I have just visited a survey contractor who maps open mines and building sites along the dry coast. They want an electric fixed-wing drone that takes off and lands vertically. Their present aeroplane needs a landing strip, and most sites offer only a cleared patch about 5 m square. Like us, they expect about 20 aircraft a year, for themselves and for partner firms.

It carries the camera they already own, looking straight down: 250 g, body 60 x 56 x 38 mm, with a lens 44 mm across that stands out 14 mm, and a 1/4-20 tripod socket. It must also fly on their stock of packs: four cells, 14.8 V, 5,000 mAh, 135 x 49 x 36 mm, 530 g.

What they ask for:
- 15 minutes on the survey lines at 15 m/s, plus about two minutes of hover, on one pack.
- Hover power of 580 W at 14.8 V.
- Under 4 kg ready to fly, so that one person can carry it.
- It travels in a pickup bed 2.2 m long. Rigged, it may be 2.2 m wide and 1.4 m long.
- One person rigs it on site without tools, and no electrical plug between large assemblies may be left to memory. Battery and camera come out with the aircraft standing assembled.
- It takes a 4 g pull-out, and a touchdown at 1 m/s on gravel.
- Dust, strong sun and summer heat. They don't fly in rain.
- A damaged motor or servo is changed in their own store, with hand tools.

Price matters: it should sit in the middle of the market, well below the moulded composite aircraft they were shown.

We would build it in our own workshop, whose trade is large model aircraft. We have no moulds or ovens and don't laminate carbon, balsa isn't to be had here, and two people do all the gluing.

# The design

### What 580 W of hover allows

The brief permits 4 kg, but hover power binds first, since it grows with weight to the power 1.5. My first estimate with pack and camera is 2.6 kg. Adding up the pieces gives nearer 3.0 kg, and leads, glue and paint bring it to about 3.2 kg, or 31.4 N. I size the drives for that. At 4 kg the same rotors would need 580 x (4/3.2)^1.5 = 810 W.

The pack holds 74 Wh. I use 80% of it, 59 Wh; two minutes of hover take 19. The remaining 40 Wh give 160 W for 15 minutes. With 10 W for electronics and half the rest lost in motor and propeller, drag at 15 m/s may reach 5 N.

### Separate rotors for lifting and for cruising

Tilting two rotors forward would save the cruise drive, about 150 g of bought parts. It would add pivots, locks and actuators that must work on every landing. A tail-sitter needs neither, but stands a 2 m wing up in the wind just above the ground. I choose four fixed lift rotors and one cruise motor in the nose. The price is about 410 g of lift drives that idle on the survey lines.

The lift propellers are 254 mm across, with axes 190 mm either side of the centreline. Nine-inch propellers would raise hover power by about 11%, past the limit. Twelve-inch ones would reach to 38 mm from the centreline, where the fuselage is 41 mm in half width. The front axes lie at y 117 and the rear at y -320, measured from the wing's leading edge, so the discs barely meet the wing in plan.

The centre of gravity lies at about y -65, so the front pair carries (320 - 65)/437 = 58%: 9.2 N each, against 6.5 N behind. The front motors are therefore the larger size. They need about 0.16 N m in hover and are rated at 0.225; the rear ones need 0.12 of 0.18. At their peak the motors could lift 2 x (16.8 + 14) = 61.6 N, 1.96 times the weight, or 1.83 times held level. But each boom would then draw up to 53 A through 40 A contacts. I therefore limit the lift controllers to 25 A in front and 15 A behind. From 19.5 A a boom in hover, that leaves a level thrust of (40/19.5)^(2/3) = 1.6 times the weight.

### A one-piece wing on a bought tube

The pickup takes 2.2 m, so the 2.0 m wing travels whole. A wing split at the centre would put a joint where bending is greatest. The area is 0.37 m2. At 15 m/s that asks for a lift coefficient of 0.62, and with a maximum of 1.2 it stalls near 10.8 m/s.

The main spar is a 14 x 12 carbon tube, 1,200 long. In the pull-out each half wing lifts 63 N, of which its own mass takes up about 12, so I put 55 N at x 450. At the root rib that is 55 x 411 = 22.6 N m, or 182 MPa, well under the 500 MPa or so that bought carbon tube carries. Outer panels slide into it on an 11.8 tube and are glued.

Moulded skins are out: there are no moulds. Foam cores throughout would leave little room for the leads to the rotors. I use laser-cut plywood ribs under 0.4 mm plywood skins, with cedar stringers against buckling of the upper skin. Foam serves where a solid shape is simplest: leading edges, tips, ailerons and tail. The flat underside lets the wing be built on a table.

### Booms that come off with their motors

Each boom is a 16 x 14 carbon tube in two printed ASA clamps under the wing, each with a peg against turning. The worst bending is behind: at the motor's peak, without the current limit, 14 N over 218 mm is 3.05 N m, about 23 MPa through the drilled section, before the concentration at the hole.

The motors hang below milled 6061 mounts. Printed mounts would be cheaper, but they would creep beside a hot motor. Each lift controller is tied under its boom, over the propeller's disc, where the inflow cools it. To change a motor, you cut one tie, draw one plug and take out four screws.

### One connector that plugs itself

The wing carries four controllers, two servos and the airspeed sensor. Loose plugs would be quick to design and easy to forget. One combination D-sub with four power and 17 signal contacts carries everything. Two 6 mm dowels pass through the cabin former and reach 9.7 mm beyond its rear face, while the connector's shells overlap by only 5.6, so the dowels guide them home. Two nylon thumb bolts then hold the wing.

### A fuselage round the pack

The fuselage is a box of 0.6 mm plywood on tabbed formers, 84 mm wide. Battery and cruise motor sit forward to balance the tail. The pack has 15 mm of travel against a clamped stop, which moves the balance by 0.53 x 15/3.2 = 2.5 mm. The stop's slots end 5 mm behind the pack's usual place, with the balance at (65 + 0.8)/190 = 34.6% of the chord. With 30 mm of travel it could reach 36%, past my rear limit of 35%. The lid hooks into the firewall and closes on a magnet. The camera leaves downward on its own hatch with two thumb screws, so the wing stays on.

### Moving the surfaces

Four 17 g servos give 0.3 N m at stall and 0.1 N m continuously. The elevator asks most: at 20 m/s, with a hinge coefficient of 0.25, it needs 245 Pa x 0.0211 m2 x 0.058 m x 0.25 = 0.075 N m. Its servo sits well forward to keep the tail light, so its rod is 387 mm between balls. A 1.8 mm steel wire that long buckles near 6.6 N, and a stalled servo pushes with 0.3/0.024 = 12.5 N. A sleeve on the fuselage side shortens the free length to 262 mm from its middle, which takes 6.6 x (387/262)^2 = 14.4 N. Ailerons and elevator have cedar noses that carry the horn's torque along them.

### Landing on wire

Wheels do nothing for a vertical landing, and rigid legs would pass the shock to the booms. Two skids of 3.2 mm spring wire bow outward from the boom clamps; a third, of 2.5 mm wire, guards the cruise propeller. At 1 m/s the aircraft brings 0.5 x 3.2 x 1 = 1.6 J. I allow 110 N on each main skid.

### Current and cables

The lift motors draw about 39 A in hover. With each boom limited to 40 A, all drives and the electronics together draw at most 80 + 33 + 3 = 116 A, under a 150 A fuse. The limit and the motor's way of turning are set in each lift controller before it is fitted; spare ones leave our workshop set for one of the four corners, and marked with it. The power board feeds each boom and the cruise controller separately, and makes three 5 V rails, one for the autopilot and one for each servo pair. Boom leads run up through grommets and through the ribs to the connector. Battery leads leave in a loop that allows the pack's travel.

### Building order and access

At 20 a year, laser, saw, router, printer and small milled parts need no dedicated tooling; only the bent plywood needs simple forms. Tabs and slots place most formers and the trays, which spares our two gluers jigs. The wing's leads go in before its upper skin closes, and the tail's before the deck. Servos go in from outside and plug into extension leads, so they can be changed later. Most of the equipment goes in through the lid and wing openings; propellers go on last.

### Check against the brief

- Size: met. Span 2.0 m of 2.2, length about 1.26 m of 1.4; the longest piece for transport is the wing.
- Mass: met at an estimated 3.2 kg of 4, but well over my first 2.6 kg.
- Camera and pack: met; both come out with the wing on.
- Rigging without tools, and with no plug to remember between wing and fuselage: met. Only resetting the battery stop needs a driver. Whether one person can hold both while bolting them together is to be tested.
- Hover power: narrowly missed on paper. The lift motors take 39 A x 14.8 V = 577 W and the electronics 10 W, together 587 W, and hot, thin air adds to it. Weight must come off or the lift propellers grow; then to be tested.
- 15 minutes at 15 m/s: to be tested. It holds only if drag stays under 5 N, and the idle rotors add drag.
- 4 g: to be tested. The spar holds by calculation; skins and glue joints are to be proof-loaded.
- Touchdown at 1 m/s: to be tested. I expect the skids to yield near 116 N, so a drop of 20 cm will bend them. My 110 N needs both skids down together and the rotors still carrying the weight; without that lift it is about 110 + 16 = 126 N. Thicker wire or longer legs must be worked out first.
- Landing on a patch 5 m square: to be tested. The span leaves 1.5 m on each side for wind and position error.
- Dust and heat: to be tested. The motors and open controller plugs have no seals; shielded bearings and plug sleeves have to be specified.
- Strong sun: not shown. Hatch and sides are black, and the pack under them shouldn't pass about 60 °C; they need light paint.
- Repairs with hand tools: met for motors and servos; the aileron servos need the wing off.
- Price: not costed, so a place in mid-market isn't shown. Parts, and our two gluers' hours for 20 aircraft a year, must be added up before release.

Some weak spots stay open. The balance lies at 34% of the chord, close to my rear limit of 35%, and the pack's short travel leaves little for trimming. As 10 g more glue at the tail, 735 mm behind the balance, moves it back by 10 x 735/3,200 = 2.3 mm, every aircraft is weighed with the pack at the slots' end, and takes lead in the nose if it then balances behind the limit. Only the settings of the lift controllers hold each boom to the 40 A of its contacts; a second limit or larger contacts must be worked out. The battery plug is the only hard isolator. It lies between the front propellers, so the safety switch on the tail boom first cuts the signals of all five controllers. That doesn't isolate them: an isolator out of the propellers' reach has to be added. The airspeed tube hangs under the wing, so some error must be calibrated out.

design.py (build123d, millimetres) builds the pieces and their assembly, and ends with product, the parts list, where each made piece names the folder of its shop programs. Its other words: bodies: what moves as one, the first standing still; joins: how the copies of a body hold; joints: a tree, each at 0 in the pose drawn; loops: pins that close a linkage; cables: drawn only; order: each copy with the way it comes from, and how far; show: about six seconds of the product at work; yearly: how many are made in a year; spec: the ratings, loads, sizes and flows of such a product; drives: what moves each axis; tools: tool points with their payload; balances: it walks, flies, swims or balances. Part 1 of 4:

FILE: design.py
"""VTOL: an electric quadplane for mapping, with four lift rotors, a cruise motor and four servos."""

import math
from functools import cache
from itertools import accumulate, combinations

from build123d import *


# The datum is the wing's leading edge, at the height of its flat underside: x to the right, y forward, z up.
DATUM_Z = 230  # above the ground
RIGHT, LEFT = SIDES = (1, -1)
GLUE = 0.1  # bond line
FLOOR = (Align.CENTER, Align.CENTER, Align.MIN)
CEILING = (Align.CENTER, Align.CENTER, Align.MAX)

# Wing
HALF_SPAN, PANEL_X, TAPER_X = 1000, 600, 810
CHORD, TIP_CHORD, TIP_SWEEP = 190, 140, 20
TIP_RAKE = 5  # of the tip's end, degrees
TIP_END = [(0, 0, 1, 1), (0.5, 3, 0.995, 0.92), (1.5, 5, 0.985, 0.72), (3, 6, 0.97, 0.4)]  # further back, further out, share of chord and of height
TIP_REACH = HALF_SPAN - TIP_END[-1][1] - TAPER_X
TIP_CELLS = [(0.06, 0.12), (0.135, 0.42), (0.435, 0.6), (0.615, 0.73), (0.745, 0.84)]  # pockets, as shares of the chord
TIP_BAYS, TIP_WALL, POCKET_R = [(813, 867), (869.5, 923.5), (926, 980)], 2.5, 4
SKIN = 0.4
NOSE_R = 5  # flat-bottomed section, 12% thick
NOSE_CURVE = [(NOSE_R, 42), (25, 8)]  # radius and angle
SKIN_CURVE = [(25, 14), (60, 14), (154, 12), (320, 11)]
BACK_SLOPE = SKIN_CURVE[-1][1]
LEADING_W, HINGE_SPAR_W, TRAILING_W = 9, 4, 14
SPAR, SPAR_D, SPAR_WALL = (-47, 11), 14, 1
REAR_SPAR, REAR_SPAR_D = (-114, 7.5), 6
JOINER_IN, PIN_IN = 90, 30  # how far the outer panel's tube and pin reach into the spars
JOINER_D, JOINER_WALL, PANEL_PIN_D = 11.8, 0.5, 3.8  # ground to 0.03, for a bond line of 0.1 in the spars' bores
STRINGER, STRINGER_Y = (2, 3), (-36, -55, -74, -93, -112)  # width and depth; they keep the upper skin from buckling
RIB_T, STRONG_T = 1.5, 3
RIB_X = [105, 270, 335, 400, 465, 530, PANEL_X - RIB_T / 2]
OUTER_RIB_X = [PANEL_X + RIB_T / 2, 670, 740, TAPER_X - RIB_T / 2]
RIB_RIM, RIB_WINDOWS = 3, [(-13, -31), (-58, -106), (-121, -139)]
ROOT_BAY, BOOM_BAY = 36, 18  # half the room between the two strong ribs
CABLE_WINDOW = (-57, -82)
DOWEL, DOWEL_D, DOWEL_L, DOWEL_OUT = (20, 6.5), 6, 40, 10  # x and z
WEB_Y, WEB_TOP = (-LEADING_W, -26), 12.5
WING_BOLT, BOLT_PLATE_T, BOLT_PLATE_FRONT = (26, -132), 8, -118
ROOT_OPENING = (33, -50, -104)  # half width, front and back
OVAL = (60, 22)
# The wing's connector is a combination D-sub 21WA4 in shell size C; it mates as the wing slides forward on its dowels
DSUB_FLANGE, DSUB_PITCH, DSUB_MATED, DSUB_Z = (69.3, 12.5, 0.8), 63.5, 6.4, -14  # its screws, the gap between the mated flanges, and its height
DSUB_NOSE, DSUB_SHELL, DSUB_BODY, DSUB_SLANT = (54, 7.9, 6), 0.4, (56.4, 10.7, 4.6), 10  # the D's width is taken at half height
DSUB_POWER_X, DSUB_PIN, DSUB_CUP, DSUB_NUT, DSUB_FLOAT = (24, 17), (3.6, 4.5), (5.6, 8), (5, 2.4), 0.6  # plus and minus of each side
PLUG_WEB_FOOT, PLUG_WEB_LEAD_IN = -25, 4
LEAD_CLAMP, LEAD_CLAMP_Y, LEAD_SQUEEZE, LEAD_THROAT = (14, 19, 6), -40, 0.2, 1.7
PITOT = (-432, -83)  # the middle of its plate, outside the rotors' wash
PITOT_PLATE, PITOT_OPENING, PITOT_SCREW_Y, PITOT_X, AIRSPEED_X = (52, 46), (42, 22), 17, -15, 10
PITOT_FLANGE, PITOT_MAST, PITOT_L, NIPPLE, NIPPLE_PITCH = 1.5, 60, 75, (2, 5), 5  # the nipples' diameter and length

# Ailerons and hinges
AILERON_X, AILERON_Y, AILERON_NOTCH, AILERON_BEVEL = (55, 595), -150, (26, 16), 2
AILERON_HINGES = [(81, 1), (233, 1), (398, 1), (579, -1)]  # x, and 1 where the fixed leaf lies inboard
LEAF_W, LEAF_L, LEAF_T, KNUCKLE_D, HINGE_PIN_D = 13, 30, 0.6, 2, 0.9
HINGE_GAP = 1.2  # on each side of the pin
HORN_R, HORN_T, HORN_TAB = 24, 2, (5, 19)  # the tab's ends, behind the hinge
TORQUE_SPAR_W = 11  # the cedar nose of ailerons and elevator, which carries the horn's torque along them
AILERON_HORN_X = 59
ELEVATOR_HORN_X, HORN_SLOT_DEPTH = 47.5, 4  # under the elevator
AILERON_THROW, ELEVATOR_THROW, RUDDER_THROW = 20, 20, 25

# Servos and links: 17 g servos, M2 ball links
SERVO_L, SERVO_W, SERVO_UP, SERVO_DOWN, SERVO_AXIS = 28.5, 13, 7, 18, 6.5
SERVO_EARS, SERVO_EAR_T, SERVO_PITCH, M2_CLEAR = 41, 2.5, 36, 2.4
SERVO_MID = SERVO_AXIS - SERVO_L / 2
SERVO_HOLES = [SERVO_MID - SERVO_PITCH / 2, SERVO_MID + SERVO_PITCH / 2]
COLLAR_TOP, SPLINE_TOP, SPLINE_D, SERVO_LEAD_Z = 13, 16.5, 4.8, -15
ARM_R, ARM_TOP, ARM_T = 24, 17.5, 3
BALL_D, BALL_H, LINK_L, ROD_D, ROD_SHORT, ROD_THREAD = 5, 7, 15, 2, 7, 12
ROD_WIRE = 1.8  # the blank on which M2 is rolled
SERVO_PLAY, LEAD_ROOM = 0.5, 1.6  # in a window; along a tail servo's, whose lead passes at the case's end
TEE_FLANGE_M2 = 5.6
AILERON_SERVO = (6.6, -70, 10)  # the output's axis, under the ears
ELEVATOR_SERVO = (18.5, -490, -46)  # it lies on its side and goes in from the right
RUDDER_SERVO = (9.2, -812, 15)  # likewise, in the fin's root
AILERON_PLATE, AILERON_PLATE_TAB = (-54.5, -103), (-87, -99)
SERVO_PLATE, SERVO_TAB, SERVO_OPENING = (24, 50), 6, (44, 16)
GUIDE_Y, GUIDE_L, GUIDE_BORE, GUIDE_WALL = -615, 30, 3.4, 2

# Booms and lift rotors
BOOM_X, BOOM_D, BOOM_WALL = 190, 16, 1
BOOM_Z = -18
FRONT_Y, REAR_Y = 117, -320
ROTORS = [("front left", LEFT, FRONT_Y, 24), ("rear right", RIGHT, REAR_Y, 38),  # clockwise; side, y, blade angle
          ("front right", RIGHT, FRONT_Y, 38), ("rear left", LEFT, REAR_Y, 53)]  # anticlockwise
CLAMP_Y, CLAMP_W, CLAMP_L, CLAMP_BOLT_X, CLAMP_GAP, CLAMP_SEAT = (-30, -102), 32, 12, 12, 1, -12
CABLE_Y, PEG_D = sum(CLAMP_Y) / 2, 3
GROMMET, GROMMET_IN, GROMMET_WALL, GROMMET_LIP = (20, 9), 10, 1.2, 1  # its slot in the wing, inboard of the boom
PHASE_LEAD, SUPPLY_LEAD, CRUISE_LEAD, LEAD_PITCH = 2.3, 2.5, 6.5, 2.4  # 18 AWG, 16 AWG, and three cores of 16 AWG; side by side under a boom
TIE, TIE_HEAD, LEAD_TIE_Y = (2.5, 0.9), (3.4, 4.4, 4.4), -53  # a cable tie's width and thickness; from the motor's axis
CONTROLLER_Y, CONTROLLER_TIES, REAR_TIE_Y = -113, (7, 27), -143  # the supply end of a controller, from its motor's axis; its ties; that of the rear leads
BOOM_PLATE_L, BOOM_TAB, BOOM_PLATE_WINDOW = 86, 12, (12, 48)
MOUNT_W, MOUNT_T, MOUNT_CLAMP, MOUNT_GAP = 32, 2.5, (-22, -44), 0.3
HUMP_W, HUMP_H, HUMP_R, CAP_T, CAP_R = 19, 10, 6, 4.5, 5
MOUNT_SCREWS = [(side * 12.5, y) for side in SIDES for y in (-27, -39)]
MOUNT_PIN_Y, MOUNT_PIN_D, MOUNT_EYE, MOUNT_CORNER = sum(MOUNT_CLAMP) / 2, 2, 7, 2
M3_CLEAR, TEE_BARREL = 3.4, {2: 3, 3: 4, 5: 6.5}
LIFT_MOTOR = dict(d=28, stator=22, stack=16, base=7, bell=31, seat=32, stud=16, cross=(16, 19))
FRONT_MOTOR = dict(LIFT_MOTOR, stack=20, bell=35, seat=36)  # the front rotors carry three fifths of the weight
CRUISE_MOTOR = dict(d=35, stator=28, stack=14, base=5, bell=30, seat=40, stud=26, cross=(19, 25))
NOSE_PLATE, NOSE_PLATE_PITCH, NOSE_OPENING = (26, 51, 2), (14, 42), 33  # the cruise motor's plate, its screws, and the firewall's hole behind it
MOTOR_TURN = 45  # of the cross of screws
PROP_D, HUB_D, HUB_H, SHAFT_D, BLADE_ROOT = 254, 14, 8, 6, 4
LIFT_PITCH, CRUISE_PITCH = 114, 127  # 4.5 and 5 inches
LIFT_BLADE = [(4.5, -4.5, 5), (7, -7, 3.7), (9, -12.5, 2.9), (10, -16, 2.4), (9.5, -14.5, 2.1), (8.5, -12, 1.9), (7.5, -9, 1.6), (6.5, -7, 1.3),
              (4, -4, 0.9)]  # both edges and the thickness, at even steps from hub to tip
CRUISE_BLADE = [(4.5, -4.5, 5), (5.5, -5.5, 4), (7, -7, 3.1), (8.5, -8.5, 2.6), (9, -9, 2.3), (8, -8, 2), (6.5, -7, 1.6), (4.5, -5, 1.2), (1.5, -2.5, 0.8)]

# Landing gear of spring wire, under wing and nose
SKID_D, SKID_R, SKID_SOCKET, SKID_NECK = 3.2, 15, (-11, -31), 17
SKID_KNEE, SKID_KNEE_BACK, SKID_RUNNER = (85, -132), 38, (20, -18, -205)  # out from the boom and height; the rear one's set-back; out, toe and heel
NOSE_SKID_D, NOSE_SKID_AT, NOSE_SKID_KNEE, NOSE_SKID_FOOT = 2.5, (22, 217), (20, 151, -157), (18, 205)
SKID_BLOCK = (10, 12)

# Fuselage
PLY = 0.6
HALF_WIDTH, CHEEK_Y, NOSE_Y, SHOULDER_Y, WAIST_Y, TAIL_Y = 42, 265, 256, 103, -215, -872
NOSE_TAPER, TAIL_TAPER = 4.5, 2.3  # degrees a side
BELLY_Z, ROOF_Z, THRUST_Z = -100, 15, -50
CHIN_RISE, TAIL_RISE, ROOF_FALL, CREASE_R = 7, 5.4, 13, 40
HATCH_Y, CABIN_Y = 157, 0.3  # hatch and cowl meet at a seam, and lift off as one lid
FORMERS = {"firewall": (228, 5), "nose": (190, 2), "tray": (107.5, 3), "cabin": (CABIN_Y + 3, 3), "bolt": (AILERON_Y, 3),
           "waist": (-222, 2), "servo front": (-464, 2), "servo rear": (-530, 2), "fin": (-784, 2),
           "tail": (TAIL_Y + 2, 2)}  # front face and thickness
FORMER_RIM, TAB, TAB_PLAY = 6, 12, 0.15
LONGERON, TAIL_LONGERON_L, KEEL_Y, RAIL = 3, 645, (98, -210), (4, 8)  # the wing's connector goes down between the rails
SADDLE_FRONT, SADDLE_T = -116, 5  # the plate that the wing is bolted to
TRAY_Z, TRAY_W, TRAY_TAB_X, STRAP_Y, STRAP_W = -65, 54, 22, (119, 177), 16
TRAY_WINDOW, LEAD_HOLE = (20, 131, 166), (21, -79)  # over the cruise controller; for the motor's plug
SHELF_Z, SHELF_T, SHELF_FRONT, SHELF_TAB_Y = -50, 2, -80, (-92, -135)
BOLT_GUIDE_D, WING_BOLT_L = 8, 110
BAND_Y, BAND_T, BAND_LEG, BAND_DROP, EAR_OUT, EAR_DROP = (101, 70), 1.2, 1.6, 20, 9, 16
BAND_SCREW_Y, VENT = 75, (82, 6, 14, 8)
SPLICE = (16, 4, -14, 66)  # width, depth, and both ends from the seam
TONGUE, TONGUE_T, TONGUE_BEVEL, TONGUE_PLAY = (52, 77), 2, (5, 1.4), 0.2  # its ends from the seam; it reaches through the firewall
LEDGE_L, SPINE, MAGNET, MAGNET_Y, MAGNET_PAD = 97, (18, 15, 95, 2), (8, 2), 22, (24, 29)  # the hatch's seat, its stiffener and its catch
AIR_OUTLET, SWITCH_ACCESS = (-270, 24, 50), (44, 24)  # the second lies under the safety switch
AERIAL_AT = (-22, -474)
AERIAL, AERIAL_PAD = (110, 9, 5.5, 14), (-5.5, 14, -10, 8, 2)  # its height, both diameters and its knurled nut; four sides and thickness
SMA_D, SMA_PITCH, SMA_L, SMA_DEPTH, SMA_NUT, SMA_FERRULE = 6.35, 0.706, 11, 5, (8, 2), (3.2, 9)  # RP-SMA bulkhead jack, 1/4-36 UNS

# Tail
TAIL_T, TAIL_HALF, TAIL_ROOT, TAIL_TIP_Y, ELEVATOR_Y, ELEVATOR_END = 5, 186, (22, -736), -768, -877, -935
ELEVATOR_HINGES = (76, 162)
ELEVATOR_TAPER = 3.7  # degrees
ELEVATOR_STATIONS = (HINGE_GAP, HINGE_GAP + TORQUE_SPAR_W, ELEVATOR_Y - ELEVATOR_END)  # nose, spar's back and trailing edge, behind the hinge
TAIL_STRIP, TAIL_STRIP_Y, TAIL_GROOVE = (350, 1, 4), -778, 1.5  # carbon, on edge in the underside
FIN_ROOT = (TAIL_T, -668, -976, 15)  # height, leading edge, trailing edge, half thickness
FIN_TIP = (170, -812, -940, 5.5)
FIN_ROUND = [(4, 0.985, 0.93), (7, 0.95, 0.72), (8, 0.91, 0.45)]  # further up, share of chord, share of thickness
FIN_LAND, FIN_EDGE = 1.5, 0.6  # left square at the nose and the trailing edge of each half
RUDDER_Y, RUDDER_FOOT, RUDDER_RISE, RUDDER_BEVEL = -887, 14, 22, (2, 22)
RUDDER_HINGES = [(58, 1), (105, 1), (152, -1)]
RUDDER_HORN, RUDDER_HORN_R, RUDDER_STUD_L, HORN_END_L = (-902, 32), 27, 45, 13.5
POST_W, POST_TOP, STUD_HOLE = 14, 77, 3.1
HORN_FLANGE, HORN_SEAT = (18, 2), 6  # the stud's flanges clamp the rudder on two flats, this far from its seam
FIN_POCKETS = [(5.5, [(-684, 11), (-778, 11), (-778, 107)]),
               (8, [(-692, 11), (-778, 11), (-778, 84)]),
               (10.5, [(-708, 11), (-778, 11), (-778, 48), (-760, 43)]),
               (3, [(-792, 11), (-868, 11), (-874, 20), (-874, 160), (-818, 160), (-792, 131)]),
               (5.5, [(-792, 11), (-868, 11), (-874, 20), (-874, 96), (-850, 132), (-812, 132), (-792, 119)]),
               (8, [(-792, 11), (-868, 11), (-830, 74), (-792, 84)]),
               (10.5, [(-792, 11), (-830, 11), (-806, 38), (-792, 44)])]  # depth and corners, before and behind the post

# Equipment
BATTERY, BATTERY_STOP, STOP_X, FUSE = (49, 135, 36), (8, 30, 2), 11, (8, 12, 41)
BAY_L, TRIM_TRAVEL, TRIM = 150, 15, 10  # from the front stops to the trim stop pushed back; as drawn the pack lies TRIM behind the front stops
BAY_FRONT = FORMERS["firewall"][0] - FORMERS["firewall"][1] - BATTERY_STOP[2]
BATTERY_REAR = BAY_FRONT - TRIM - BATTERY[1]
TRIM_SCREW, TRIM_ARM, TRIM_WALL = (32.5, 113), (37, 2.4, 5), (3, 1.6, 8)  # an arm's outer edge, thickness and end; the wall behind and beside the pack, and its height
BOARD, BOARD_Y, BOARD_EDGE, STANDOFF_H = (64, 68, 1.6), 45, -26, 3  # its origin is the battery's socket, and its y points aft
BOARD_HOLES, BEARER_Y, BEARER_EDGES = 30.5, (-15.25, 24), (-6.5, 11.5)
AS150, XT60 = (dict(size=size, pitch=pitch, pin=pin, depth=depth, grip=grip) for size, pitch, pin, depth, grip in (
    ((25, 13, 16), 12, 5, 12, 14), ((15.6, 8.2, 11), 7.2, 3.5, 8, 9)))  # the supply's sockets and plugs
PIN_PLAY, LIFT_SOCKET = 0.2, (sum(DSUB_POWER_X) / 2, 37)
BOARD_CORNER, BOARD_OUTLETS = 2, [(-14, 15), (-7, -22), (7, -22)]  # right servos, autopilot, left servos
CONTROLLER, CRUISE_CONTROLLER, CRUISE_CONTROLLER_Y = (34, 16, 7), (40, 26, 10), 112
MR30, MR60, MR_OUT, MR30_GRIP, MR60_GRIP = (11, 5, 5), (18, 6.6, 6), 6, 10, 12
CAMERA, CAMERA_Y, LENS_D, LENS_L, TRIPOD_D, TRIPOD_Z = (60, 56, 38), -34, 44, 14, 6.35, 16  # 1/4-20 tripod socket
CRADLE_T, CRADLE_EAR, DAMPER, DAMPER_PITCH, WINDOW_D = 2.4, 3, (10, 15), 50, 36
CAMERA_OPENING, CAMERA_LAP, NUT_PAD = (33, -1, -76), 4, 12  # half width, front and back; the camera comes out downward, on its hatch
CAMERA_SCREW_Y = (FORMERS["cabin"][0] + NUT_PAD / 2, CAMERA_OPENING[2] - NUT_PAD / 2)
AUTOPILOT, AUTOPILOT_Y, PAD_T = (39, 54, 16), -111, 3
SERVO_PLUG, SENSOR_PLUG, PLUG_IN, PLUG_GRIP = (2.5, 8, 14), (7, 4, 7), 5, 0.04
SERVO_PORTS = [((k - 5) * 3.2, 20) for k in range(11)]
SENSOR_PORTS = [(x, y) for y in (7, -2) for x in (-13.5, -4.5, 4.5, 13.5)]
RADIO, RADIO_AT, RADIO_SOCKET, BUZZER_AT = (40, 22, 7), (-106, -32), (3.6, 3), (-108, -75)
SWITCH_AT, SWITCH_D, SWITCH_L = (-640, -30), 8, 13  # on the tail boom, 190 behind the rear rotors' discs
GPS, GPS_Y = (36, 36, 10), -180
AIRSPEED = (20, 18, 15)


# ---------------------------------------------------------------- lines and outlines

def tan(degrees):
    return math.tan(math.radians(degrees))


def cos(degrees):
    return math.cos(math.radians(degrees))


def trace(course, inset=0):
    """The edges of a course (start, heading, steps), inset to its left. A step is a length, or (radius, angle)."""
    at, heading, edges = Vector(course[0]), course[1], []
    for step in course[2]:
        ahead, left = (Vector(1, 0).rotate(Axis.Z, heading + turn) for turn in (0, 90))
        if isinstance(step, tuple):
            radius, angle = step
            centre = at + left * math.copysign(radius, angle)
            edges.append(Edge.make_three_point_arc(*(centre + (at + left * inset - centre).rotate(Axis.Z, angle * f) for f in (0, 0.5, 1))))
            at, heading = centre + (at - centre).rotate(Axis.Z, angle), heading + angle
        else:
            edges.append(Edge.make_line(at + left * inset, at + left * inset + ahead * step))
            at += ahead * step
    return edges


def course_through(corners, radius=CREASE_R):
    """The course along a polygon whose corners are rounded."""
    legs = [Vector(b) - Vector(a) for a, b in zip(corners, corners[1:])]
    headings = [math.degrees(math.atan2(leg.Y, leg.X)) for leg in legs]
    steps = [legs[0].length]
    for leg, before, after in zip(legs[1:], headings, headings[1:]):
        angle = (after - before + 180) % 360 - 180
        steps[-1] -= radius * tan(abs(angle) / 2)
        steps += [(radius, angle), leg.length - radius * tan(abs(angle) / 2)]
    return corners[0], headings[0], steps


def lines(*points):
    return [Edge.make_line(a, b) for a, b in zip(points, points[1:])]


def band(course, thickness):
    """The section of a bent sheet, which lies to the left of its course."""
    outer, inner = trace(course), trace(course, thickness)
    return Face(Wire([*outer, *lines(outer[-1] @ 1, inner[-1] @ 1), *inner[::-1], *lines(inner[0] @ 0, outer[0] @ 0)]))


def polygon(corners, radius=0):
    face = Face(Wire.make_polygon([tuple(corner) for corner in corners]))
    return face.fillet_2d(radius, face.vertices()) if radius else face


def between(x0, x1, y0, y1, radius=0):
    """A rectangle by its four sides."""
    return polygon([(x0, y0), (x1, y0), (x1, y1), (x0, y1)], radius)


def both_sides(corners):
    return [*corners, *((-x, y) for x, y in corners[::-1])]


def plate(outline, thickness):
    with BuildPart() as piece:
        with BuildSketch():
            add(outline)
        extrude(amount=thickness)
    return piece.part


def strip(section, start, end):
    """A length of one section, along x."""
    with BuildPart() as piece:
        with BuildSketch(Plane.YZ.offset(start)):
            add(section)
        extrude(amount=end - start)
    return piece.part


def mirrored(part, about):
    with BuildPart() as other:
        add(part)
        mirror(about=about, mode=Mode.REPLACE)
    return other.part


# The wing's upper surface: nose, bent part of the skin, and its straight back.
SKIN_START = trace(((0, NOSE_R), 90, NOSE_CURVE))[-1] @ 1
SKIN_HEADING = 90 + sum(angle for _, angle in NOSE_CURVE)
BACK_START = trace((SKIN_START, SKIN_HEADING, SKIN_CURVE))[-1] @ 1
WING_END = AILERON_Y + HINGE_GAP
RIB_END = WING_END + HINGE_SPAR_W


def back_z(y):
    return BACK_START.Y + (y - BACK_START.X) * tan(BACK_SLOPE)


def skin_course(end_y):
    return SKIN_START, SKIN_HEADING, [*SKIN_CURVE, (BACK_START.X - end_y) / cos(BACK_SLOPE)]


def upper_line(inset=0, end_y=-CHORD):
    return trace(((0, NOSE_R), 90, NOSE_CURVE + skin_course(end_y)[2]), inset)


def wing_section(front, back, inset=0, floor=0):
    """What lies between two chord stations, inset from the upper surface and above floor."""
    chin, top = trace(((-NOSE_R, 0), 0, [(NOSE_R, 90)]), inset), upper_line(inset, -CHORD - 1)
    end = top[-1] @ 1
    with BuildSketch() as section:
        add(Face(Wire([*chin, *top, *lines(end, (end.X, -NOSE_R), (-NOSE_R, -NOSE_R), chin[0] @ 0)])))
        add(between(front, back, floor, CHORD), mode=Mode.INTERSECT)
    return section.sketch


def core_section(front, back):
    """The room between the skins."""
    return wing_section(front, back, SKIN + GLUE, SKIN)


def half_width(y):
    return HALF_WIDTH - max(y - SHOULDER_Y, 0) * tan(NOSE_TAPER) - max(WAIST_Y - y, 0) * tan(TAIL_TAPER)


def belly_z(y):
    return BELLY_Z + max(y - SHOULDER_Y, 0) * tan(CHIN_RISE) + max(WAIST_Y - y, 0) * tan(TAIL_RISE)


def roof_z(y):
    return ROOF_Z - max(y - SHOULDER_Y, 0) * tan(ROOF_FALL) if y > 0 else 0


def roof_course(*stations):
    return course_through([(y, roof_z(y)) for y in stations])


def plan(*stations):
    """The fuselage seen from above, through these stations."""
    return polygon(both_sides([(half_width(y), y) for y in stations]))


SIDE_COURSE = course_through([(half_width(y), y) for y in (TAIL_Y, WAIST_Y, SHOULDER_Y, CHEEK_Y)])
BELLY_COURSE = course_through([(y, belly_z(y)) for y in (TAIL_Y, WAIST_Y, SHOULDER_Y, NOSE_Y)])
COWL_SLOPE = Plane((0, HATCH_Y, roof_z(HATCH_Y)), x_dir=(1, 0, 0), z_dir=(0, tan(ROOF_FALL), 1))
HATCH_COURSE = roof_course(HATCH_Y - 0.3, SHOULDER_Y, CABIN_Y)
WALL_X, FLOOR_Z = HALF_WIDTH - PLY, BELLY_Z + PLY
CATCH_Z, BEARER_Z = ROOF_Z - PLY - SPINE[3], FLOOR_Z + LONGERON
DSUB_LIFT = CABIN_Y - WEB_Y[0] - 2 * DSUB_FLANGE[2] - DSUB_MATED
BOOM_PLATES = [Pos(side * BOOM_X, CABLE_Y) * Rot(Z=90 - 90 * side) for side in SIDES]


# ---------------------------------------------------------------- wing

def make_upper_skin():
    with BuildPart() as skin:
        add(strip(band(skin_course(WING_END), SKIN), -PANEL_X, PANEL_X))
        with BuildSketch():
            with Locations((0, AILERON_SERVO[1])):
                Ellipse(OVAL[0] / 2, OVAL[1] / 2)  # the aileron servos come up here
        extrude(amount=CHORD, mode=Mode.SUBTRACT)
    return skin.part


def make_lower_skin():
    half, front, back = ROOT_OPENING
    with BuildSketch() as outline:
        add(between(-PANEL_X, PANEL_X, -NOSE_R, WING_END))
        add(between(-half, half, front, back, 5), mode=Mode.SUBTRACT)
        add(between(-ROOT_BAY - GLUE, ROOT_BAY + GLUE, WEB_Y[0] + GLUE, WEB_Y[0] - STRONG_T - GLUE), mode=Mode.SUBTRACT)  # the plug web comes through
        with Locations(BOOM_PLATES):
            add(boom_holes(), mode=Mode.SUBTRACT)
        with Locations([(side * WING_BOLT[0], WING_BOLT[1]) for side in SIDES]):
            Circle(3.5, mode=Mode.SUBTRACT)
        with Locations(PITOT):
            add(pitot_opening(), mode=Mode.SUBTRACT)
    return plate(outline.sketch, SKIN)


def pitot_opening():
    with BuildSketch() as opening:
        RectangleRounded(*PITOT_OPENING, 2)
        with GridLocations(1, 2 * PITOT_SCREW_Y, 1, 2):
            Circle((TEE_BARREL[2] + GLUE) / 2)
    return opening.sketch


def make_pitot_frame():
    with BuildSketch() as outline:
        RectangleRounded(*PITOT_PLATE, 12)
        add(pitot_opening(), mode=Mode.SUBTRACT)
    return plate(outline.sketch, STRONG_T)


def make_pitot_plate():
    """It comes off the wing with the pitot tube, the sensor and their hoses."""
    with BuildSketch() as outline:
        RectangleRounded(*PITOT_PLATE, 12)
        with GridLocations(1, 2 * PITOT_SCREW_Y, 1, 2):
            Circle(M2_CLEAR / 2, mode=Mode.SUBTRACT)
        with Locations((PITOT_X, 0)):
            SlotOverall(11, 6, rotation=90, mode=Mode.SUBTRACT)
    return plate(outline.sketch, RIB_T)


def make_outer_upper_skin():
    return strip(band(skin_course(-CHORD), SKIN), 0, TAPER_X - PANEL_X)


def make_outer_lower_skin():
    """It runs on under the tip and closes its pockets."""
    root, knee, *_, end = tip_stations()
    front, back = ([(Pos(X=TAPER_X - PANEL_X) * place * Pos(Y=y * chord)).position for place, chord, _ in (root, knee, end)] for y in (-NOSE_R, -CHORD))
    return plate(polygon([(0, -NOSE_R), (0, -CHORD), *back, *front[::-1]]), SKIN)


def leading_section():
    with BuildSketch() as section:
        add(wing_section(0, -LEADING_W))
        add(band(skin_course(WING_END), SKIN + GLUE), mode=Mode.SUBTRACT)  # rebates for both skins
        add(between(-NOSE_R, -CHORD, -1, SKIN), mode=Mode.SUBTRACT)
    return section.sketch


def make_leading_edge():
    with BuildPart() as edge:
        add(strip(leading_section(), -PANEL_X, PANEL_X))
        with Locations(Plane.XZ):
            with Locations([(side * DOWEL[0], DOWEL[1]) for side in SIDES]):
                Cylinder(DOWEL_D / 2 + GLUE / 2, 3 * LEADING_W, mode=Mode.SUBTRACT)
    return edge.part


def make_outer_leading_edge():
    return strip(leading_section(), 0, TAPER_X - PANEL_X)


def make_hinge_spar():
    return strip(core_section(RIB_END, WING_END), -PANEL_X, PANEL_X)


def make_trailing_edge():
    return strip(core_section(TRAILING_W - CHORD, -CHORD), 0, TAPER_X - PANEL_X)


@cache
def stringer_places():
    """In the wing's section, each square to the upper skin and just under it."""
    line = Wire(upper_line(SKIN + GLUE))
    shares = [min((k / 1000 for k in range(1001)), key=lambda share: abs(line.position_at(share).X - y)) for y in STRINGER_Y]
    return [Location(line.position_at(share), -Vector(-1, 0).get_signed_angle(line.tangent_at(share))) for share in shares]


def stringer_section(play=0):
    width, depth = STRINGER
    return between(-width / 2 - play, width / 2 + play, -depth, 10 * play)


def make_stringer():
    return strip(stringer_section(), 0, PANEL_X - ROOT_BAY - STRONG_T)


def rib_outline(end, windows, spar_d=SPAR_D, rear_d=REAR_SPAR_D, notched=False):
    with BuildSketch() as outline:
        add(core_section(-LEADING_W, end))
        for centre, d in ((SPAR, spar_d), (REAR_SPAR, rear_d)):
            with Locations(centre):
                Circle((d + GLUE) / 2, mode=Mode.SUBTRACT)
        if notched:
            with Locations(stringer_places()):
                add(stringer_section(GLUE), mode=Mode.SUBTRACT)
        for front, back in windows:
            notch = STRINGER[1] * (notched and any(back < y < front for y in STRINGER_Y))
            window = wing_section(front, back, SKIN + RIB_RIM + notch, SKIN + RIB_RIM).face()
            corners = [v for v in window.vertices() if min(abs(v.X - front), abs(v.X - back)) < 1e-3]
            add(window.fillet_2d(1.5, corners), mode=Mode.SUBTRACT)
    return outline.sketch


def make_rib():
    return plate(rib_outline(RIB_END, RIB_WINDOWS, notched=True), RIB_T)


def make_outer_rib():
    return plate(rib_outline(TRAILING_W - CHORD, RIB_WINDOWS, JOINER_D, PANEL_PIN_D), RIB_T)


def make_root_rib():
    seat = AILERON_SERVO[2] + SERVO_EAR_T
    with BuildSketch() as outline:
        add(rib_outline(RIB_END, [CABLE_WINDOW]))
        add(between(AILERON_PLATE_TAB[0] + GLUE, AILERON_PLATE_TAB[1] - GLUE, seat, seat + STRONG_T + GLUE), mode=Mode.SUBTRACT)
        for y in WEB_Y:
            add(between(y + GLUE, y - STRONG_T - GLUE, DOWEL[1] - 3, DOWEL[1] + 3 + GLUE), mode=Mode.SUBTRACT)
        add(between(WING_BOLT[1] + TAB / 2 + GLUE, WING_BOLT[1] - TAB / 2 - GLUE, 0, SKIN + BOLT_PLATE_T), mode=Mode.SUBTRACT)
    return plate(outline.sketch, STRONG_T)


def make_boom_rib():
    with BuildSketch() as outline:
        add(rib_outline(RIB_END, [CABLE_WINDOW, RIB_WINDOWS[-1]], notched=True))
        for y in CLAMP_Y:
            add(between(y + BOOM_TAB / 2 + GLUE, y - BOOM_TAB / 2 - GLUE, 0, SKIN + STRONG_T), mode=Mode.SUBTRACT)
    return plate(outline.sketch, STRONG_T)


def boom_holes():
    with BuildSketch() as holes:
        with Locations((-GROMMET_IN, 0)):
            SlotOverall(*GROMMET, rotation=90)  # the controllers' leads
        with GridLocations(2 * CLAMP_BOLT_X, CLAMP_Y[0] - CLAMP_Y[1], 2, 2):
            Circle((TEE_BARREL[3] + GLUE) / 2)
    return holes.sketch


def make_boom_plate():
    with BuildSketch() as outline:
        Rectangle(2 * BOOM_BAY, BOOM_PLATE_L)
        with Locations([(0, y - CABLE_Y) for y in CLAMP_Y]):
            Rectangle(2 * (BOOM_BAY + STRONG_T), BOOM_TAB)
        add(boom_holes(), mode=Mode.SUBTRACT)
        with Locations((BOOM_PLATE_WINDOW[0] / 2, 0)):
            RectangleRounded(*BOOM_PLATE_WINDOW, 5, mode=Mode.SUBTRACT)
    return plate(outline.sketch, STRONG_T)


def make_bolt_plate():
    with BuildSketch() as outline:
        add(between(-ROOT_BAY, ROOT_BAY, BOLT_PLATE_FRONT - WING_BOLT[1], RIB_END - WING_BOLT[1]))
        Rectangle(2 * (ROOT_BAY + STRONG_T), TAB)
        with Locations([(side * WING_BOLT[0], 0) for side in SIDES]):
            Circle((TEE_BARREL[5] + GLUE) / 2, mode=Mode.SUBTRACT)
        SlotOverall(26, 12, mode=Mode.SUBTRACT)
    return plate(outline.sketch, BOLT_PLATE_T)


def web_outline():
    with BuildSketch() as outline:
        add(between(-ROOT_BAY, ROOT_BAY, SKIN, WEB_TOP))
        with Locations((0, DOWEL[1])):
            Rectangle(2 * (ROOT_BAY + STRONG_T), 6)
            with Locations([(side * DOWEL[0], 0) for side in SIDES]):
                Circle((DOWEL_D + GLUE) / 2, mode=Mode.SUBTRACT)
    return outline.sketch


def make_dowel_web():
    return plate(web_outline(), STRONG_T)


def dee(width, height, out=0):
    """The outline of a D-sub, wide side up, grown all round by out."""
    x, y = width / 2 + out / cos(DSUB_SLANT), height / 2 + out
    return polygon(both_sides([(x - y * tan(DSUB_SLANT), -y), (x + y * tan(DSUB_SLANT), y)]), 2.4 + out)


def dsub_cutout(play):
    with BuildSketch() as cutout:
        with Locations((0, DSUB_Z)):
            add(dee(*DSUB_BODY[:2], play))
            with GridLocations(DSUB_PITCH, 1, 2, 1):
                Circle(1.6)
    return cutout.sketch


def make_plug_web():
    """The dowels' front web. It hangs through the lower skin with the wing's plug, and its cut corners find the way between the rails."""
    corner = [(ROOT_BAY, SKIN), (ROOT_BAY, PLUG_WEB_FOOT + PLUG_WEB_LEAD_IN), (ROOT_BAY - PLUG_WEB_LEAD_IN, PLUG_WEB_FOOT)]
    with BuildSketch() as outline:
        add(web_outline())
        add(polygon(both_sides(corner[::-1])))
        add(dsub_cutout(2 * GLUE), mode=Mode.SUBTRACT)
    return plate(outline.sketch, STRONG_T)


def make_lead_clamp():
    """It hangs from y = 0. Two supply leads snap into each slot, which grips them behind their solder cups and holds them off the skin's edge."""
    width, height, thickness = LEAD_CLAMP
    with BuildSketch() as outline:
        add(between(-width / 2, width / 2, 0, -height))
        fillet(outline.vertices().group_by(Axis.Y)[0], 1)
        with Locations([(x - sum(DSUB_POWER_X) / 2, DSUB_Z) for x in DSUB_POWER_X]):
            SlotOverall(2 * SUPPLY_LEAD + LEAD_SQUEEZE, SUPPLY_LEAD - LEAD_SQUEEZE, rotation=90, mode=Mode.SUBTRACT)
            Rectangle(LEAD_THROAT, height, align=(Align.CENTER, Align.MAX), mode=Mode.SUBTRACT)
    return plate(outline.sketch, thickness)


def servo_cutout(room=SERVO_PLAY):
    """Window and tee nut holes of a servo whose output is at the origin and whose case points aft; the window is longer than the case by room."""
    with BuildSketch() as cutout:
        with Locations((0, SERVO_MID)):
            Rectangle(SERVO_W + SERVO_PLAY, SERVO_L + room)
        with Locations([(0, y) for y in SERVO_HOLES]):
            Circle((TEE_BARREL[2] + GLUE) / 2)
    return cutout.sketch


def make_aileron_servo_plate():
    x, y, _ = AILERON_SERVO
    with BuildSketch() as outline:
        add(between(-ROOT_BAY, ROOT_BAY, *(edge - y for edge in AILERON_PLATE)))
        add(between(-ROOT_BAY - STRONG_T, ROOT_BAY + STRONG_T, *(edge - y for edge in AILERON_PLATE_TAB)))
        for side in SIDES:
            with Locations((side * x, 0)):
                add(servo_cutout(), mode=Mode.SUBTRACT)
    return plate(outline.sketch, STRONG_T)


def tip_scale(x):
    """Leading edge and scale of the section at x."""
    share = (x - TAPER_X) / TIP_REACH
    return -TIP_SWEEP * share, 1 - share * (1 - TIP_CHORD / CHORD)


def tip_stations():
    """Place, share of the root's chord and share of its height: at the root, at the raked end of the taper, and where that is rounded off."""
    size = TIP_CHORD / CHORD
    return [(Pos(), 1, 1), *((Pos(TIP_REACH + out, -TIP_SWEEP - back) * Rot(Z=-TIP_RAKE), size * chord, size * height) for back, out, chord, height in TIP_END)]


def tip_section(place, chord, height):
    """The wing's section above the lower skin, scaled, with one smooth curve from under the nose to the trailing edge."""
    chin, back = math.degrees(math.asin(1 - SKIN / NOSE_R)), Wire(upper_line())
    points = [Vector(-NOSE_R, NOSE_R) + Vector(NOSE_R, 0).rotate(Axis.Z, -chin * k / 3) for k in (3, 2, 1, 0)]
    points += [back.position_at(0.012 + 0.988 * (k / 22) ** 2) for k in range(1, 23)]
    curve = [Vector(p.X * chord, SKIN + (p.Y - SKIN) * height) for p in points]
    spline = Edge.make_spline(curve, parameters=[0, *accumulate((b - a).length for a, b in zip(points, points[1:]))])
    return Face(Wire([spline, *lines(curve[-1], (curve[-1].X, SKIN), curve[0])])).moved(place * Plane.YZ.location)


def tip_pockets():
    """Corners and roof height of each pocket."""
    back = Wire(upper_line())
    height = lambda share: min((back.position_at(k / 400) for k in range(401)), key=lambda p: abs(p.X + share * CHORD)).Y
    for inner, outer in TIP_BAYS:
        for front, rear in TIP_CELLS:
            corners = [(x - TAPER_X, tip_scale(x)[0] - share * CHORD * tip_scale(x)[1]) for x, share in ((inner, front), (inner, rear), (outer, rear), (outer, front))]
            yield corners, math.floor(2 * (min(height(front), height(rear)) * tip_scale(outer)[1] - TIP_WALL)) / 2


@cache
def make_right_tip():
    sections = [tip_section(*station) for station in tip_stations()]
    with BuildPart() as tip:
        loft(sections[:2], ruled=True)
        loft(sections[1:])
        for corners, roof in tip_pockets():
            with BuildSketch():
                add(polygon(corners, POCKET_R))
            extrude(amount=roof, mode=Mode.SUBTRACT)
    return tip.part


def make_left_tip():
    return mirrored(make_right_tip(), Plane.YZ)


def aileron_spar_section():
    nose = AILERON_Y - HINGE_GAP
    back = nose - TORQUE_SPAR_W
    return polygon([(nose, back_z(nose)), (back, back_z(back)), (back, 0), (nose - AILERON_BEVEL, 0)])


def aileron_section():
    front = AILERON_Y - HINGE_GAP - TORQUE_SPAR_W
    return polygon([(front, back_z(front)), (-CHORD, back_z(-CHORD)), (-CHORD, 0), (front, 0)])


def horn_slot(x, hinge_y):
    with BuildSketch() as slot:
        with Locations((x, hinge_y - sum(HORN_TAB) / 2)):
            SlotCenterToCenter(HORN_TAB[1] - HORN_TAB[0], HORN_T + GLUE, rotation=90)
    return slot.sketch


def boom_notch():
    """It clears the boom when the aileron is down."""
    width, depth = AILERON_NOTCH
    return between(BOOM_X - width / 2, BOOM_X + width / 2, depth - CHORD, -CHORD - 4, 3)


def make_right_aileron():
    with BuildPart() as aileron:
        add(strip(aileron_section(), *AILERON_X))
        with BuildSketch():
            add(boom_notch())
            add(horn_slot(AILERON_HORN_X, AILERON_Y))
        extrude(amount=CHORD, mode=Mode.SUBTRACT)
    return aileron.part


def make_left_aileron():
    return mirrored(make_right_aileron(), Plane.YZ)


def make_right_aileron_spar():
    with BuildPart() as spar:
        add(strip(aileron_spar_section(), *AILERON_X))
        with BuildSketch():
            add(horn_slot(AILERON_HORN_X, AILERON_Y))
        extrude(amount=CHORD, mode=Mode.SUBTRACT)
    return spar.part


def make_left_aileron_spar():
    return mirrored(make_right_aileron_spar(), Plane.YZ)


def horn(face, foot, slope=0):
    """Its eye stands HORN_R over the hinge; face and foot are the heights of its shoulder and of its tab's end."""
    front, back = HORN_TAB
    shoulder = lambda aft: (-aft, face - aft * tan(slope))
    with BuildSketch() as outline:
        add(polygon([(-3, HORN_R + 2), (3, HORN_R - 2), shoulder(front - 3), shoulder(front), (-front, foot), (-back, foot), shoulder(back), shoulder(back + 3)]))
        with Locations((0, HORN_R)):
            Circle(4)
            Circle(ROD_D / 2 + 0.05, mode=Mode.SUBTRACT)
    return plate(outline.sketch, HORN_T)


def make_aileron_horn():
    return horn(-LEAF_T / 2 / cos(BACK_SLOPE), -AILERON_AXIS.Z, BACK_SLOPE)


def make_elevator_horn():
    return horn(LEAF_T / 2 + TAIL_T + HINGE_GAP * tan(ELEVATOR_TAPER), LEAF_T / 2 + TAIL_T - HORN_SLOT_DEPTH + GLUE, ELEVATOR_TAPER)


def tube(d, wall, length):
    """Carbon tube along x, from the origin."""
    with BuildSketch() as section:
        Circle(d / 2)
        if wall:
            Circle(d / 2 - wall, mode=Mode.SUBTRACT)
    return strip(section.sketch, 0, length)


def make_main_spar():
    return tube(SPAR_D, SPAR_WALL, 2 * PANEL_X)


def make_rear_spar():
    return tube(REAR_SPAR_D, SPAR_WALL, 2 * PANEL_X)


def make_outer_spar():
    return tube(JOINER_D, JOINER_WALL, JOINER_IN + TAPER_X - PANEL_X)


def make_panel_pin():
    return tube(PANEL_PIN_D, 0, PIN_IN + OUTER_RIB_X[1] + 5 - PANEL_X)


def make_wing_dowel():
    with BuildPart() as dowel:
        Cylinder(DOWEL_D / 2, DOWEL_L, align=FLOOR)
        chamfer(dowel.edges().filter_by(GeomType.CIRCLE), 0.8)
    return dowel.part


# ---------------------------------------------------------------- fuselage

def former_room(name):
    """Half width, bottom and top inside the skins."""
    y, t = FORMERS[name]
    x = min(half_width(y), half_width(y - t)) - PLY
    bottom = max(belly_z(y), belly_z(y - t)) + PLY
    roof = min(roof_z(y), roof_z(y - t)) - PLY
    return x, bottom, {"tray": TRAY_Z, "nose": roof - LONGERON - 0.5}.get(name, roof)


def former_tabs(name):
    _, bottom, top = former_room(name)
    return [bottom + (top - bottom) * share for share in ((0.25, 0.75) if top - bottom > 5 * TAB else (0.5,))]


def former_outline(name, window=True):
    y, _ = FORMERS[name]
    x, bottom, top = former_room(name)
    notch = LONGERON + 3 * GLUE
    with BuildSketch() as outline:
        add(between(-x, x, bottom, top))
        if name != "tail":
            with Locations([(0, z) for z in former_tabs(name)]):
                Rectangle(2 * (x + PLY), TAB)
        if window:
            add(between(FORMER_RIM - x, x - FORMER_RIM, bottom + FORMER_RIM, top - FORMER_RIM, 8), mode=Mode.SUBTRACT)
        corners = [bottom] if KEEL_Y[1] < y < KEEL_Y[0] else [bottom, top] if y < WAIST_Y and name != "tail" else []
        for z in corners:
            with Locations((x, z), (-x, z)):
                Rectangle(2 * notch, 2 * notch, mode=Mode.SUBTRACT)
    return outline.sketch


def motor_holes(motor):
    """The cross of four screws."""
    across, along = motor["cross"]
    return [Vector(p).rotate(Axis.Z, MOTOR_TURN) for p in ((across / 2, 0), (0, along / 2), (-across / 2, 0), (0, -along / 2))]


def tray_slots(z, thickness, x=TRAY_TAB_X):
    return [between(side * x - TAB / 2 - GLUE, side * x + TAB / 2 + GLUE, z - thickness, z + GLUE) for side in SIDES]


def make_firewall():
    (width, bottom), (y, thickness) = LEAD_HOLE, FORMERS["firewall"]
    half, catch = SPLICE[0] / 2 + TONGUE_PLAY, roof_z(y - thickness) - (PLY + SPLICE[1]) / cos(ROOF_FALL) + TONGUE_PLAY
    with BuildSketch() as outline:
        add(former_outline("firewall", window=False))
        add(tray_slots(TRAY_Z + 2, STRONG_T + 2), mode=Mode.SUBTRACT)
        add(between(-width / 2, width / 2, THRUST_Z, bottom, 2), mode=Mode.SUBTRACT)  # the motor's lead and plug
        with Locations((0, THRUST_Z)):
            Circle(NOSE_OPENING / 2, mode=Mode.SUBTRACT)
            with GridLocations(*NOSE_PLATE_PITCH[::-1], 2, 2):
                Circle((TEE_BARREL[3] + GLUE) / 2, mode=Mode.SUBTRACT)
            with Locations((0, 25)):
                SlotOverall(40, 8, mode=Mode.SUBTRACT)  # cooling air
        add(between(-half, half, catch, catch - SPLICE[1]), mode=Mode.SUBTRACT)  # the lid's tongue
    return plate(outline.sketch, thickness)


def make_cruise_motor_plate():
    """The motor is screwed to it on the bench, and it to the firewall from the front, beside the bell."""
    with BuildSketch() as outline:
        RectangleRounded(*NOSE_PLATE[:2], 5)
        Circle(4, mode=Mode.SUBTRACT)
        with Locations(motor_holes(CRUISE_MOTOR)):
            Circle(M3_CLEAR / 2, mode=Mode.SUBTRACT)
        with GridLocations(*NOSE_PLATE_PITCH, 2, 2):
            Circle(M3_CLEAR / 2, mode=Mode.SUBTRACT)
    return plate(outline.sketch, NOSE_PLATE[2])


def arch(name):
    """The way for air and leads under the battery tray."""
    return between(-22, 22, former_room(name)[1] - 6, TRAY_Z - STRONG_T - FORMER_RIM, 5)


def make_nose_former():
    """An H, so that the pack drops in from above."""
    half = TRAY_W / 2 + GLUE
    with BuildSketch() as outline:
        add(former_outline("nose", window=False))
        add(between(-half, half, TRAY_Z - STRONG_T, ROOF_Z), mode=Mode.SUBTRACT)
        add(arch("nose"), mode=Mode.SUBTRACT)
    return plate(outline.sketch, FORMERS["nose"][1])


def make_tray_former():
    """It ends level with the tray: the pack's tail and the trim stop pass over it."""
    with BuildSketch() as outline:
        add(former_outline("tray", window=False))
        add(tray_slots(TRAY_Z, STRONG_T), mode=Mode.SUBTRACT)
        add(arch("tray"), mode=Mode.SUBTRACT)
    return plate(outline.sketch, FORMERS["tray"][1])

def make_cabin_former():
    """It takes the wing's dowels and, under them, the floating socket of its connector."""
    x, bottom, _ = former_room("cabin")
    with BuildSketch() as outline:
        add(former_outline("cabin", window=False))
        add(between(FORMER_RIM - x, x - FORMER_RIM, bottom + FORMER_RIM, PLUG_WEB_FOOT, 5), mode=Mode.SUBTRACT)
        add(dsub_cutout(DSUB_FLOAT), mode=Mode.SUBTRACT)
        with Locations([(side * DOWEL[0], DOWEL[1]) for side in SIDES]):
            Circle(DOWEL_D / 2 + 0.1, mode=Mode.SUBTRACT)
        add(between(-TAB / 2 - GLUE, TAB / 2 + GLUE, CATCH_Z - STRONG_T, CATCH_Z + GLUE), mode=Mode.SUBTRACT)
    return plate(outline.sketch, FORMERS["cabin"][1])


def make_bolt_former():
    x, bottom, top = former_room("bolt")
    with BuildSketch() as outline:
        add(former_outline("bolt", window=False))
        for low, high in ((bottom + FORMER_RIM, SHELF_Z - SHELF_T - 4), (SHELF_Z + 4, top - FORMER_RIM - 3)):
            add(between(FORMER_RIM - x, x - FORMER_RIM, low, high, 6), mode=Mode.SUBTRACT)
        add(tray_slots(SHELF_Z, SHELF_T), mode=Mode.SUBTRACT)
    return plate(outline.sketch, FORMERS["bolt"][1])


def make_waist_former():
    return plate(former_outline("waist"), FORMERS["waist"][1])


def servo_former(name):
    x, bottom, top = former_room(name)
    seat, _, z = ELEVATOR_SERVO
    with BuildSketch() as outline:
        add(former_outline(name, window=False))
        for low, high in ((bottom + FORMER_RIM, z - SERVO_TAB / 2 - 4), (z + SERVO_TAB / 2 + 4, top - FORMER_RIM)):
            add(between(FORMER_RIM - x, x - FORMER_RIM, low, high, 4), mode=Mode.SUBTRACT)
        add(between(seat - STRONG_T - TAB_PLAY, seat + TAB_PLAY, z - SERVO_TAB / 2, z + SERVO_TAB / 2 + GLUE), mode=Mode.SUBTRACT)
    return plate(outline.sketch, FORMERS[name][1])


def make_front_servo_former():
    return servo_former("servo front")


def make_rear_servo_former():
    return servo_former("servo rear")


def make_fin_former():
    """It rises through deck and tailplane as the fin's post."""
    with BuildSketch() as outline:
        add(former_outline("fin"))
        add(between(-POST_W / 2, POST_W / 2, -2 * PLY, POST_TOP))
    return plate(outline.sketch, FORMERS["fin"][1])


def make_tail_former():
    return plate(former_outline("tail", window=False), FORMERS["tail"][1])


def side_outline():
    roof, belly = trace(roof_course(NOSE_Y, SHOULDER_Y, CABIN_Y), PLY), trace(BELLY_COURSE, PLY)
    cheek = lines(belly[-1] @ 1, (CHEEK_Y, THRUST_Z - 20), (CHEEK_Y, THRUST_Z + 20), roof[0] @ 0)
    seat = lines(roof[-1] @ 1, (CABIN_Y, 0), (AILERON_Y, 0), (AILERON_Y, -PLY), (TAIL_Y, -PLY), belly[0] @ 0)
    slot = lambda y0, y1, z0, z1: between(y0 + TAB_PLAY, y1 - TAB_PLAY, z0 - GLUE / 2, z1 + GLUE / 2)
    with BuildSketch() as outline:
        add(Face(Wire([*belly, *cheek, *roof, *seat])))
        for name, (y, t) in FORMERS.items():
            if name != "tail":
                add([slot(y, y - t, z - TAB / 2, z + TAB / 2) for z in former_tabs(name)], mode=Mode.SUBTRACT)
        add([slot(y + TAB / 2, y - TAB / 2, SHELF_Z - SHELF_T, SHELF_Z) for y in SHELF_TAB_Y], mode=Mode.SUBTRACT)
        add([slot(BOARD_Y - y + TAB / 2, BOARD_Y - y - TAB / 2, BEARER_Z, BEARER_Z + STRONG_T) for y in BEARER_Y], mode=Mode.SUBTRACT)
        add(slot(WING_BOLT[1] + TAB / 2, WING_BOLT[1] - TAB / 2, -SADDLE_T, 1), mode=Mode.SUBTRACT)
        with Locations(VENT[:2]):
            RectangleRounded(*VENT[2:], 2, mode=Mode.SUBTRACT)
    return outline.sketch


def fuselage_side(opening):
    with BuildPart() as side:
        with BuildSketch():
            add(band(SIDE_COURSE, PLY))
        extrude(amount=DATUM_Z, both=True)
        with BuildSketch(Plane.YZ):
            add(side_outline())
            add(opening, mode=Mode.SUBTRACT)
        extrude(amount=2 * HALF_WIDTH, mode=Mode.INTERSECT)
    return side.part


def make_right_side():
    _, y, z = ELEVATOR_SERVO
    with BuildSketch() as opening:  # the elevator servo goes in here
        with Locations((y + SERVO_MID, z)):
            RectangleRounded(*SERVO_OPENING, 3)
    return fuselage_side(opening.sketch)


def make_left_side():
    with BuildSketch() as hole:
        with Locations(SWITCH_AT):
            Circle(SWITCH_D / 2 + 0.15)
    return mirrored(fuselage_side(hole.sketch), Plane.YZ)


def bent_panel(course, outline):
    with BuildPart() as panel:
        add(strip(band(course, PLY), -HALF_WIDTH - 1, HALF_WIDTH + 1))
        with BuildSketch():
            add(outline)
        extrude(amount=DATUM_Z, both=True, mode=Mode.INTERSECT)
    return panel.part


def make_belly():
    half, front, back = CAMERA_OPENING
    with BuildSketch() as outline:
        add(plan(TAIL_Y - 1, WAIST_Y, SHOULDER_Y, NOSE_Y + 1))
        add(between(-half, half, front, back, 5), mode=Mode.SUBTRACT)
        with Locations([(side * WING_BOLT[0], WING_BOLT[1]) for side in SIDES]):
            Circle(BOLT_GUIDE_D / 2 - SPAR_WALL, mode=Mode.SUBTRACT)
        with Locations([*((0, y) for y in CAMERA_SCREW_Y), *((side * NOSE_SKID_AT[0], NOSE_SKID_AT[1]) for side in SIDES)]):
            Circle(M3_CLEAR / 2, mode=Mode.SUBTRACT)
        with Locations((0, AIR_OUTLET[0])):
            with GridLocations(AIR_OUTLET[1] / 2, 1, 3, 1):
                SlotOverall(AIR_OUTLET[2], 7, rotation=90, mode=Mode.SUBTRACT)
        with Locations((0, SWITCH_AT[0])):
            SlotOverall(*SWITCH_ACCESS, rotation=90, mode=Mode.SUBTRACT)
    return bent_panel(BELLY_COURSE, outline.sketch)


def post_slot(back):
    return between(-POST_W / 2 - GLUE, POST_W / 2 + GLUE, FORMERS["fin"][0] + GLUE, back)


def make_deck():
    with BuildSketch() as outline:
        add(plan(TAIL_Y, WAIST_Y, AILERON_Y))
        add(post_slot(FORMERS["fin"][0] - FORMERS["fin"][1] - GLUE), mode=Mode.SUBTRACT)
        with Locations((-4, RUDDER_SERVO[1] + SERVO_AXIS + 4)):
            RectangleRounded(12, 14, 4, mode=Mode.SUBTRACT)  # the rudder servo's lead and plug
        with Locations(AERIAL_AT):
            Circle(SMA_D / 2 + GLUE, mode=Mode.SUBTRACT)
    return plate(outline.sketch, PLY)


def make_aerial_pad():
    """It doubles the deck round the aerial's jack, and butts on the former ahead."""
    with BuildSketch() as outline:
        add(between(*AERIAL_PAD[:4], 2))
        Circle(SMA_D / 2 + GLUE, mode=Mode.SUBTRACT)
    return plate(outline.sketch, AERIAL_PAD[4])


def make_cowl():
    length = (NOSE_Y - HATCH_Y) / cos(ROOF_FALL)
    return plate(polygon(both_sides([(half_width(HATCH_Y), 0), (half_width(NOSE_Y), length)])), PLY)


def make_hatch():
    with BuildSketch() as outline:
        add(plan(CABIN_Y - 1, SHOULDER_Y, HATCH_Y))
        with Locations((0, BAND_SCREW_Y)):
            Circle(M3_CLEAR / 2, mode=Mode.SUBTRACT)
    return bent_panel(HATCH_COURSE, outline.sketch)


def make_hatch_splice():
    """Under the seam, it joins hatch and cowl."""
    width, depth, back, front = SPLICE
    return strip(between(-width / 2, width / 2, -depth / 2, depth / 2), back, front)


def tongue_section():
    """Its tip is bevelled, to find its way into the firewall."""
    (back, tip), (run, fall) = TONGUE, TONGUE_BEVEL
    return polygon([(back, 0), (tip, 0), (tip, TONGUE_T - fall), (tip - run, TONGUE_T), (back, TONGUE_T)])


def make_hatch_tongue():
    return strip(tongue_section(), -SPLICE[0] / 2, SPLICE[0] / 2)


def make_hatch_spine():
    """It stiffens the hatch from the band, by which it is lifted, to its magnet."""
    width, back, front, thickness = SPINE
    with BuildSketch() as outline:
        add(between(-width / 2, width / 2, back, front, 4))
        with Locations((0, MAGNET_Y)):
            Circle((MAGNET[0] + GLUE) / 2, mode=Mode.SUBTRACT)
        with Locations((0, BAND_SCREW_Y)):
            Circle(M3_CLEAR / 2, mode=Mode.SUBTRACT)
    return plate(outline.sketch, thickness)


def make_magnet_pad():
    width, front = MAGNET_PAD
    with BuildSketch() as outline:
        add(between(-width / 2, width / 2, FORMERS["cabin"][0], front))
        fillet(outline.vertices().group_by(Axis.Y)[-1], 8)
        add(between(-TAB / 2, TAB / 2, CABIN_Y, FORMERS["cabin"][0]))
        with Locations((0, MAGNET_Y)):
            Circle((MAGNET[0] + GLUE) / 2, mode=Mode.SUBTRACT)
    return plate(outline.sketch, STRONG_T)


def make_hatch_band():
    """It straddles the fuselage and is the hatch's grip; its ears cover the cooling vents and open aft."""
    front, back = BAND_Y
    inner, outer = HALF_WIDTH + GLUE, HALF_WIDTH + GLUE + BAND_LEG
    front -= 2  # behind the hatch's crease
    with BuildPart() as band_:
        with BuildSketch():
            add(polygon(both_sides([(HALF_WIDTH + EAR_OUT, back), (outer, front)])))
        extrude(amount=BAND_T)
        with BuildSketch():
            for side in SIDES:
                add(polygon([(side * x, y) for x, y in ((outer, front), (HALF_WIDTH + EAR_OUT, back), (HALF_WIDTH + EAR_OUT - BAND_T, back), (outer - BAND_T, front))]))
        extrude(amount=-EAR_DROP)
        for side in SIDES:
            with BuildSketch(Plane.YZ.offset(side * inner)):
                add(polygon([(front, 0), (back, 0), (back, -EAR_DROP), (back + 4, -BAND_DROP), (front - 4, -BAND_DROP), (front, -EAR_DROP)]))
                with Locations((VENT[0], VENT[1] - ROOF_Z)):
                    RegularPolygon(VENT[3] * 0.7, 4, mode=Mode.SUBTRACT)
            extrude(amount=side * BAND_LEG)
        with Locations((0, BAND_SCREW_Y, BAND_T)):
            Hole(M3_CLEAR / 2)
    return band_.part


def make_nut_pad():
    """One lies from keel to keel at each end of the camera's opening."""
    with BuildSketch() as outline:
        Rectangle(2 * (WALL_X - LONGERON), NUT_PAD)
        Circle((TEE_BARREL[3] + GLUE) / 2, mode=Mode.SUBTRACT)
    return plate(outline.sketch, STRONG_T)


def make_camera_hatch():
    half, front, back = CAMERA_OPENING
    with BuildSketch() as outline:
        add(between(-half - CAMERA_LAP, half + CAMERA_LAP, front + CAMERA_LAP, back - CAMERA_LAP, 8))
        with Locations((0, sum(CAMERA_SCREW_Y) / 2)):
            SlotCenterToCenter(CAMERA_SCREW_Y[0] - CAMERA_SCREW_Y[1], NUT_PAD + CAMERA_LAP, rotation=90)
        with Locations((0, CAMERA_Y)):
            Circle(WINDOW_D / 2, mode=Mode.SUBTRACT)
        with Locations([(0, y) for y in CAMERA_SCREW_Y]):
            Circle(M3_CLEAR / 2, mode=Mode.SUBTRACT)
    return plate(outline.sketch, RIB_T)
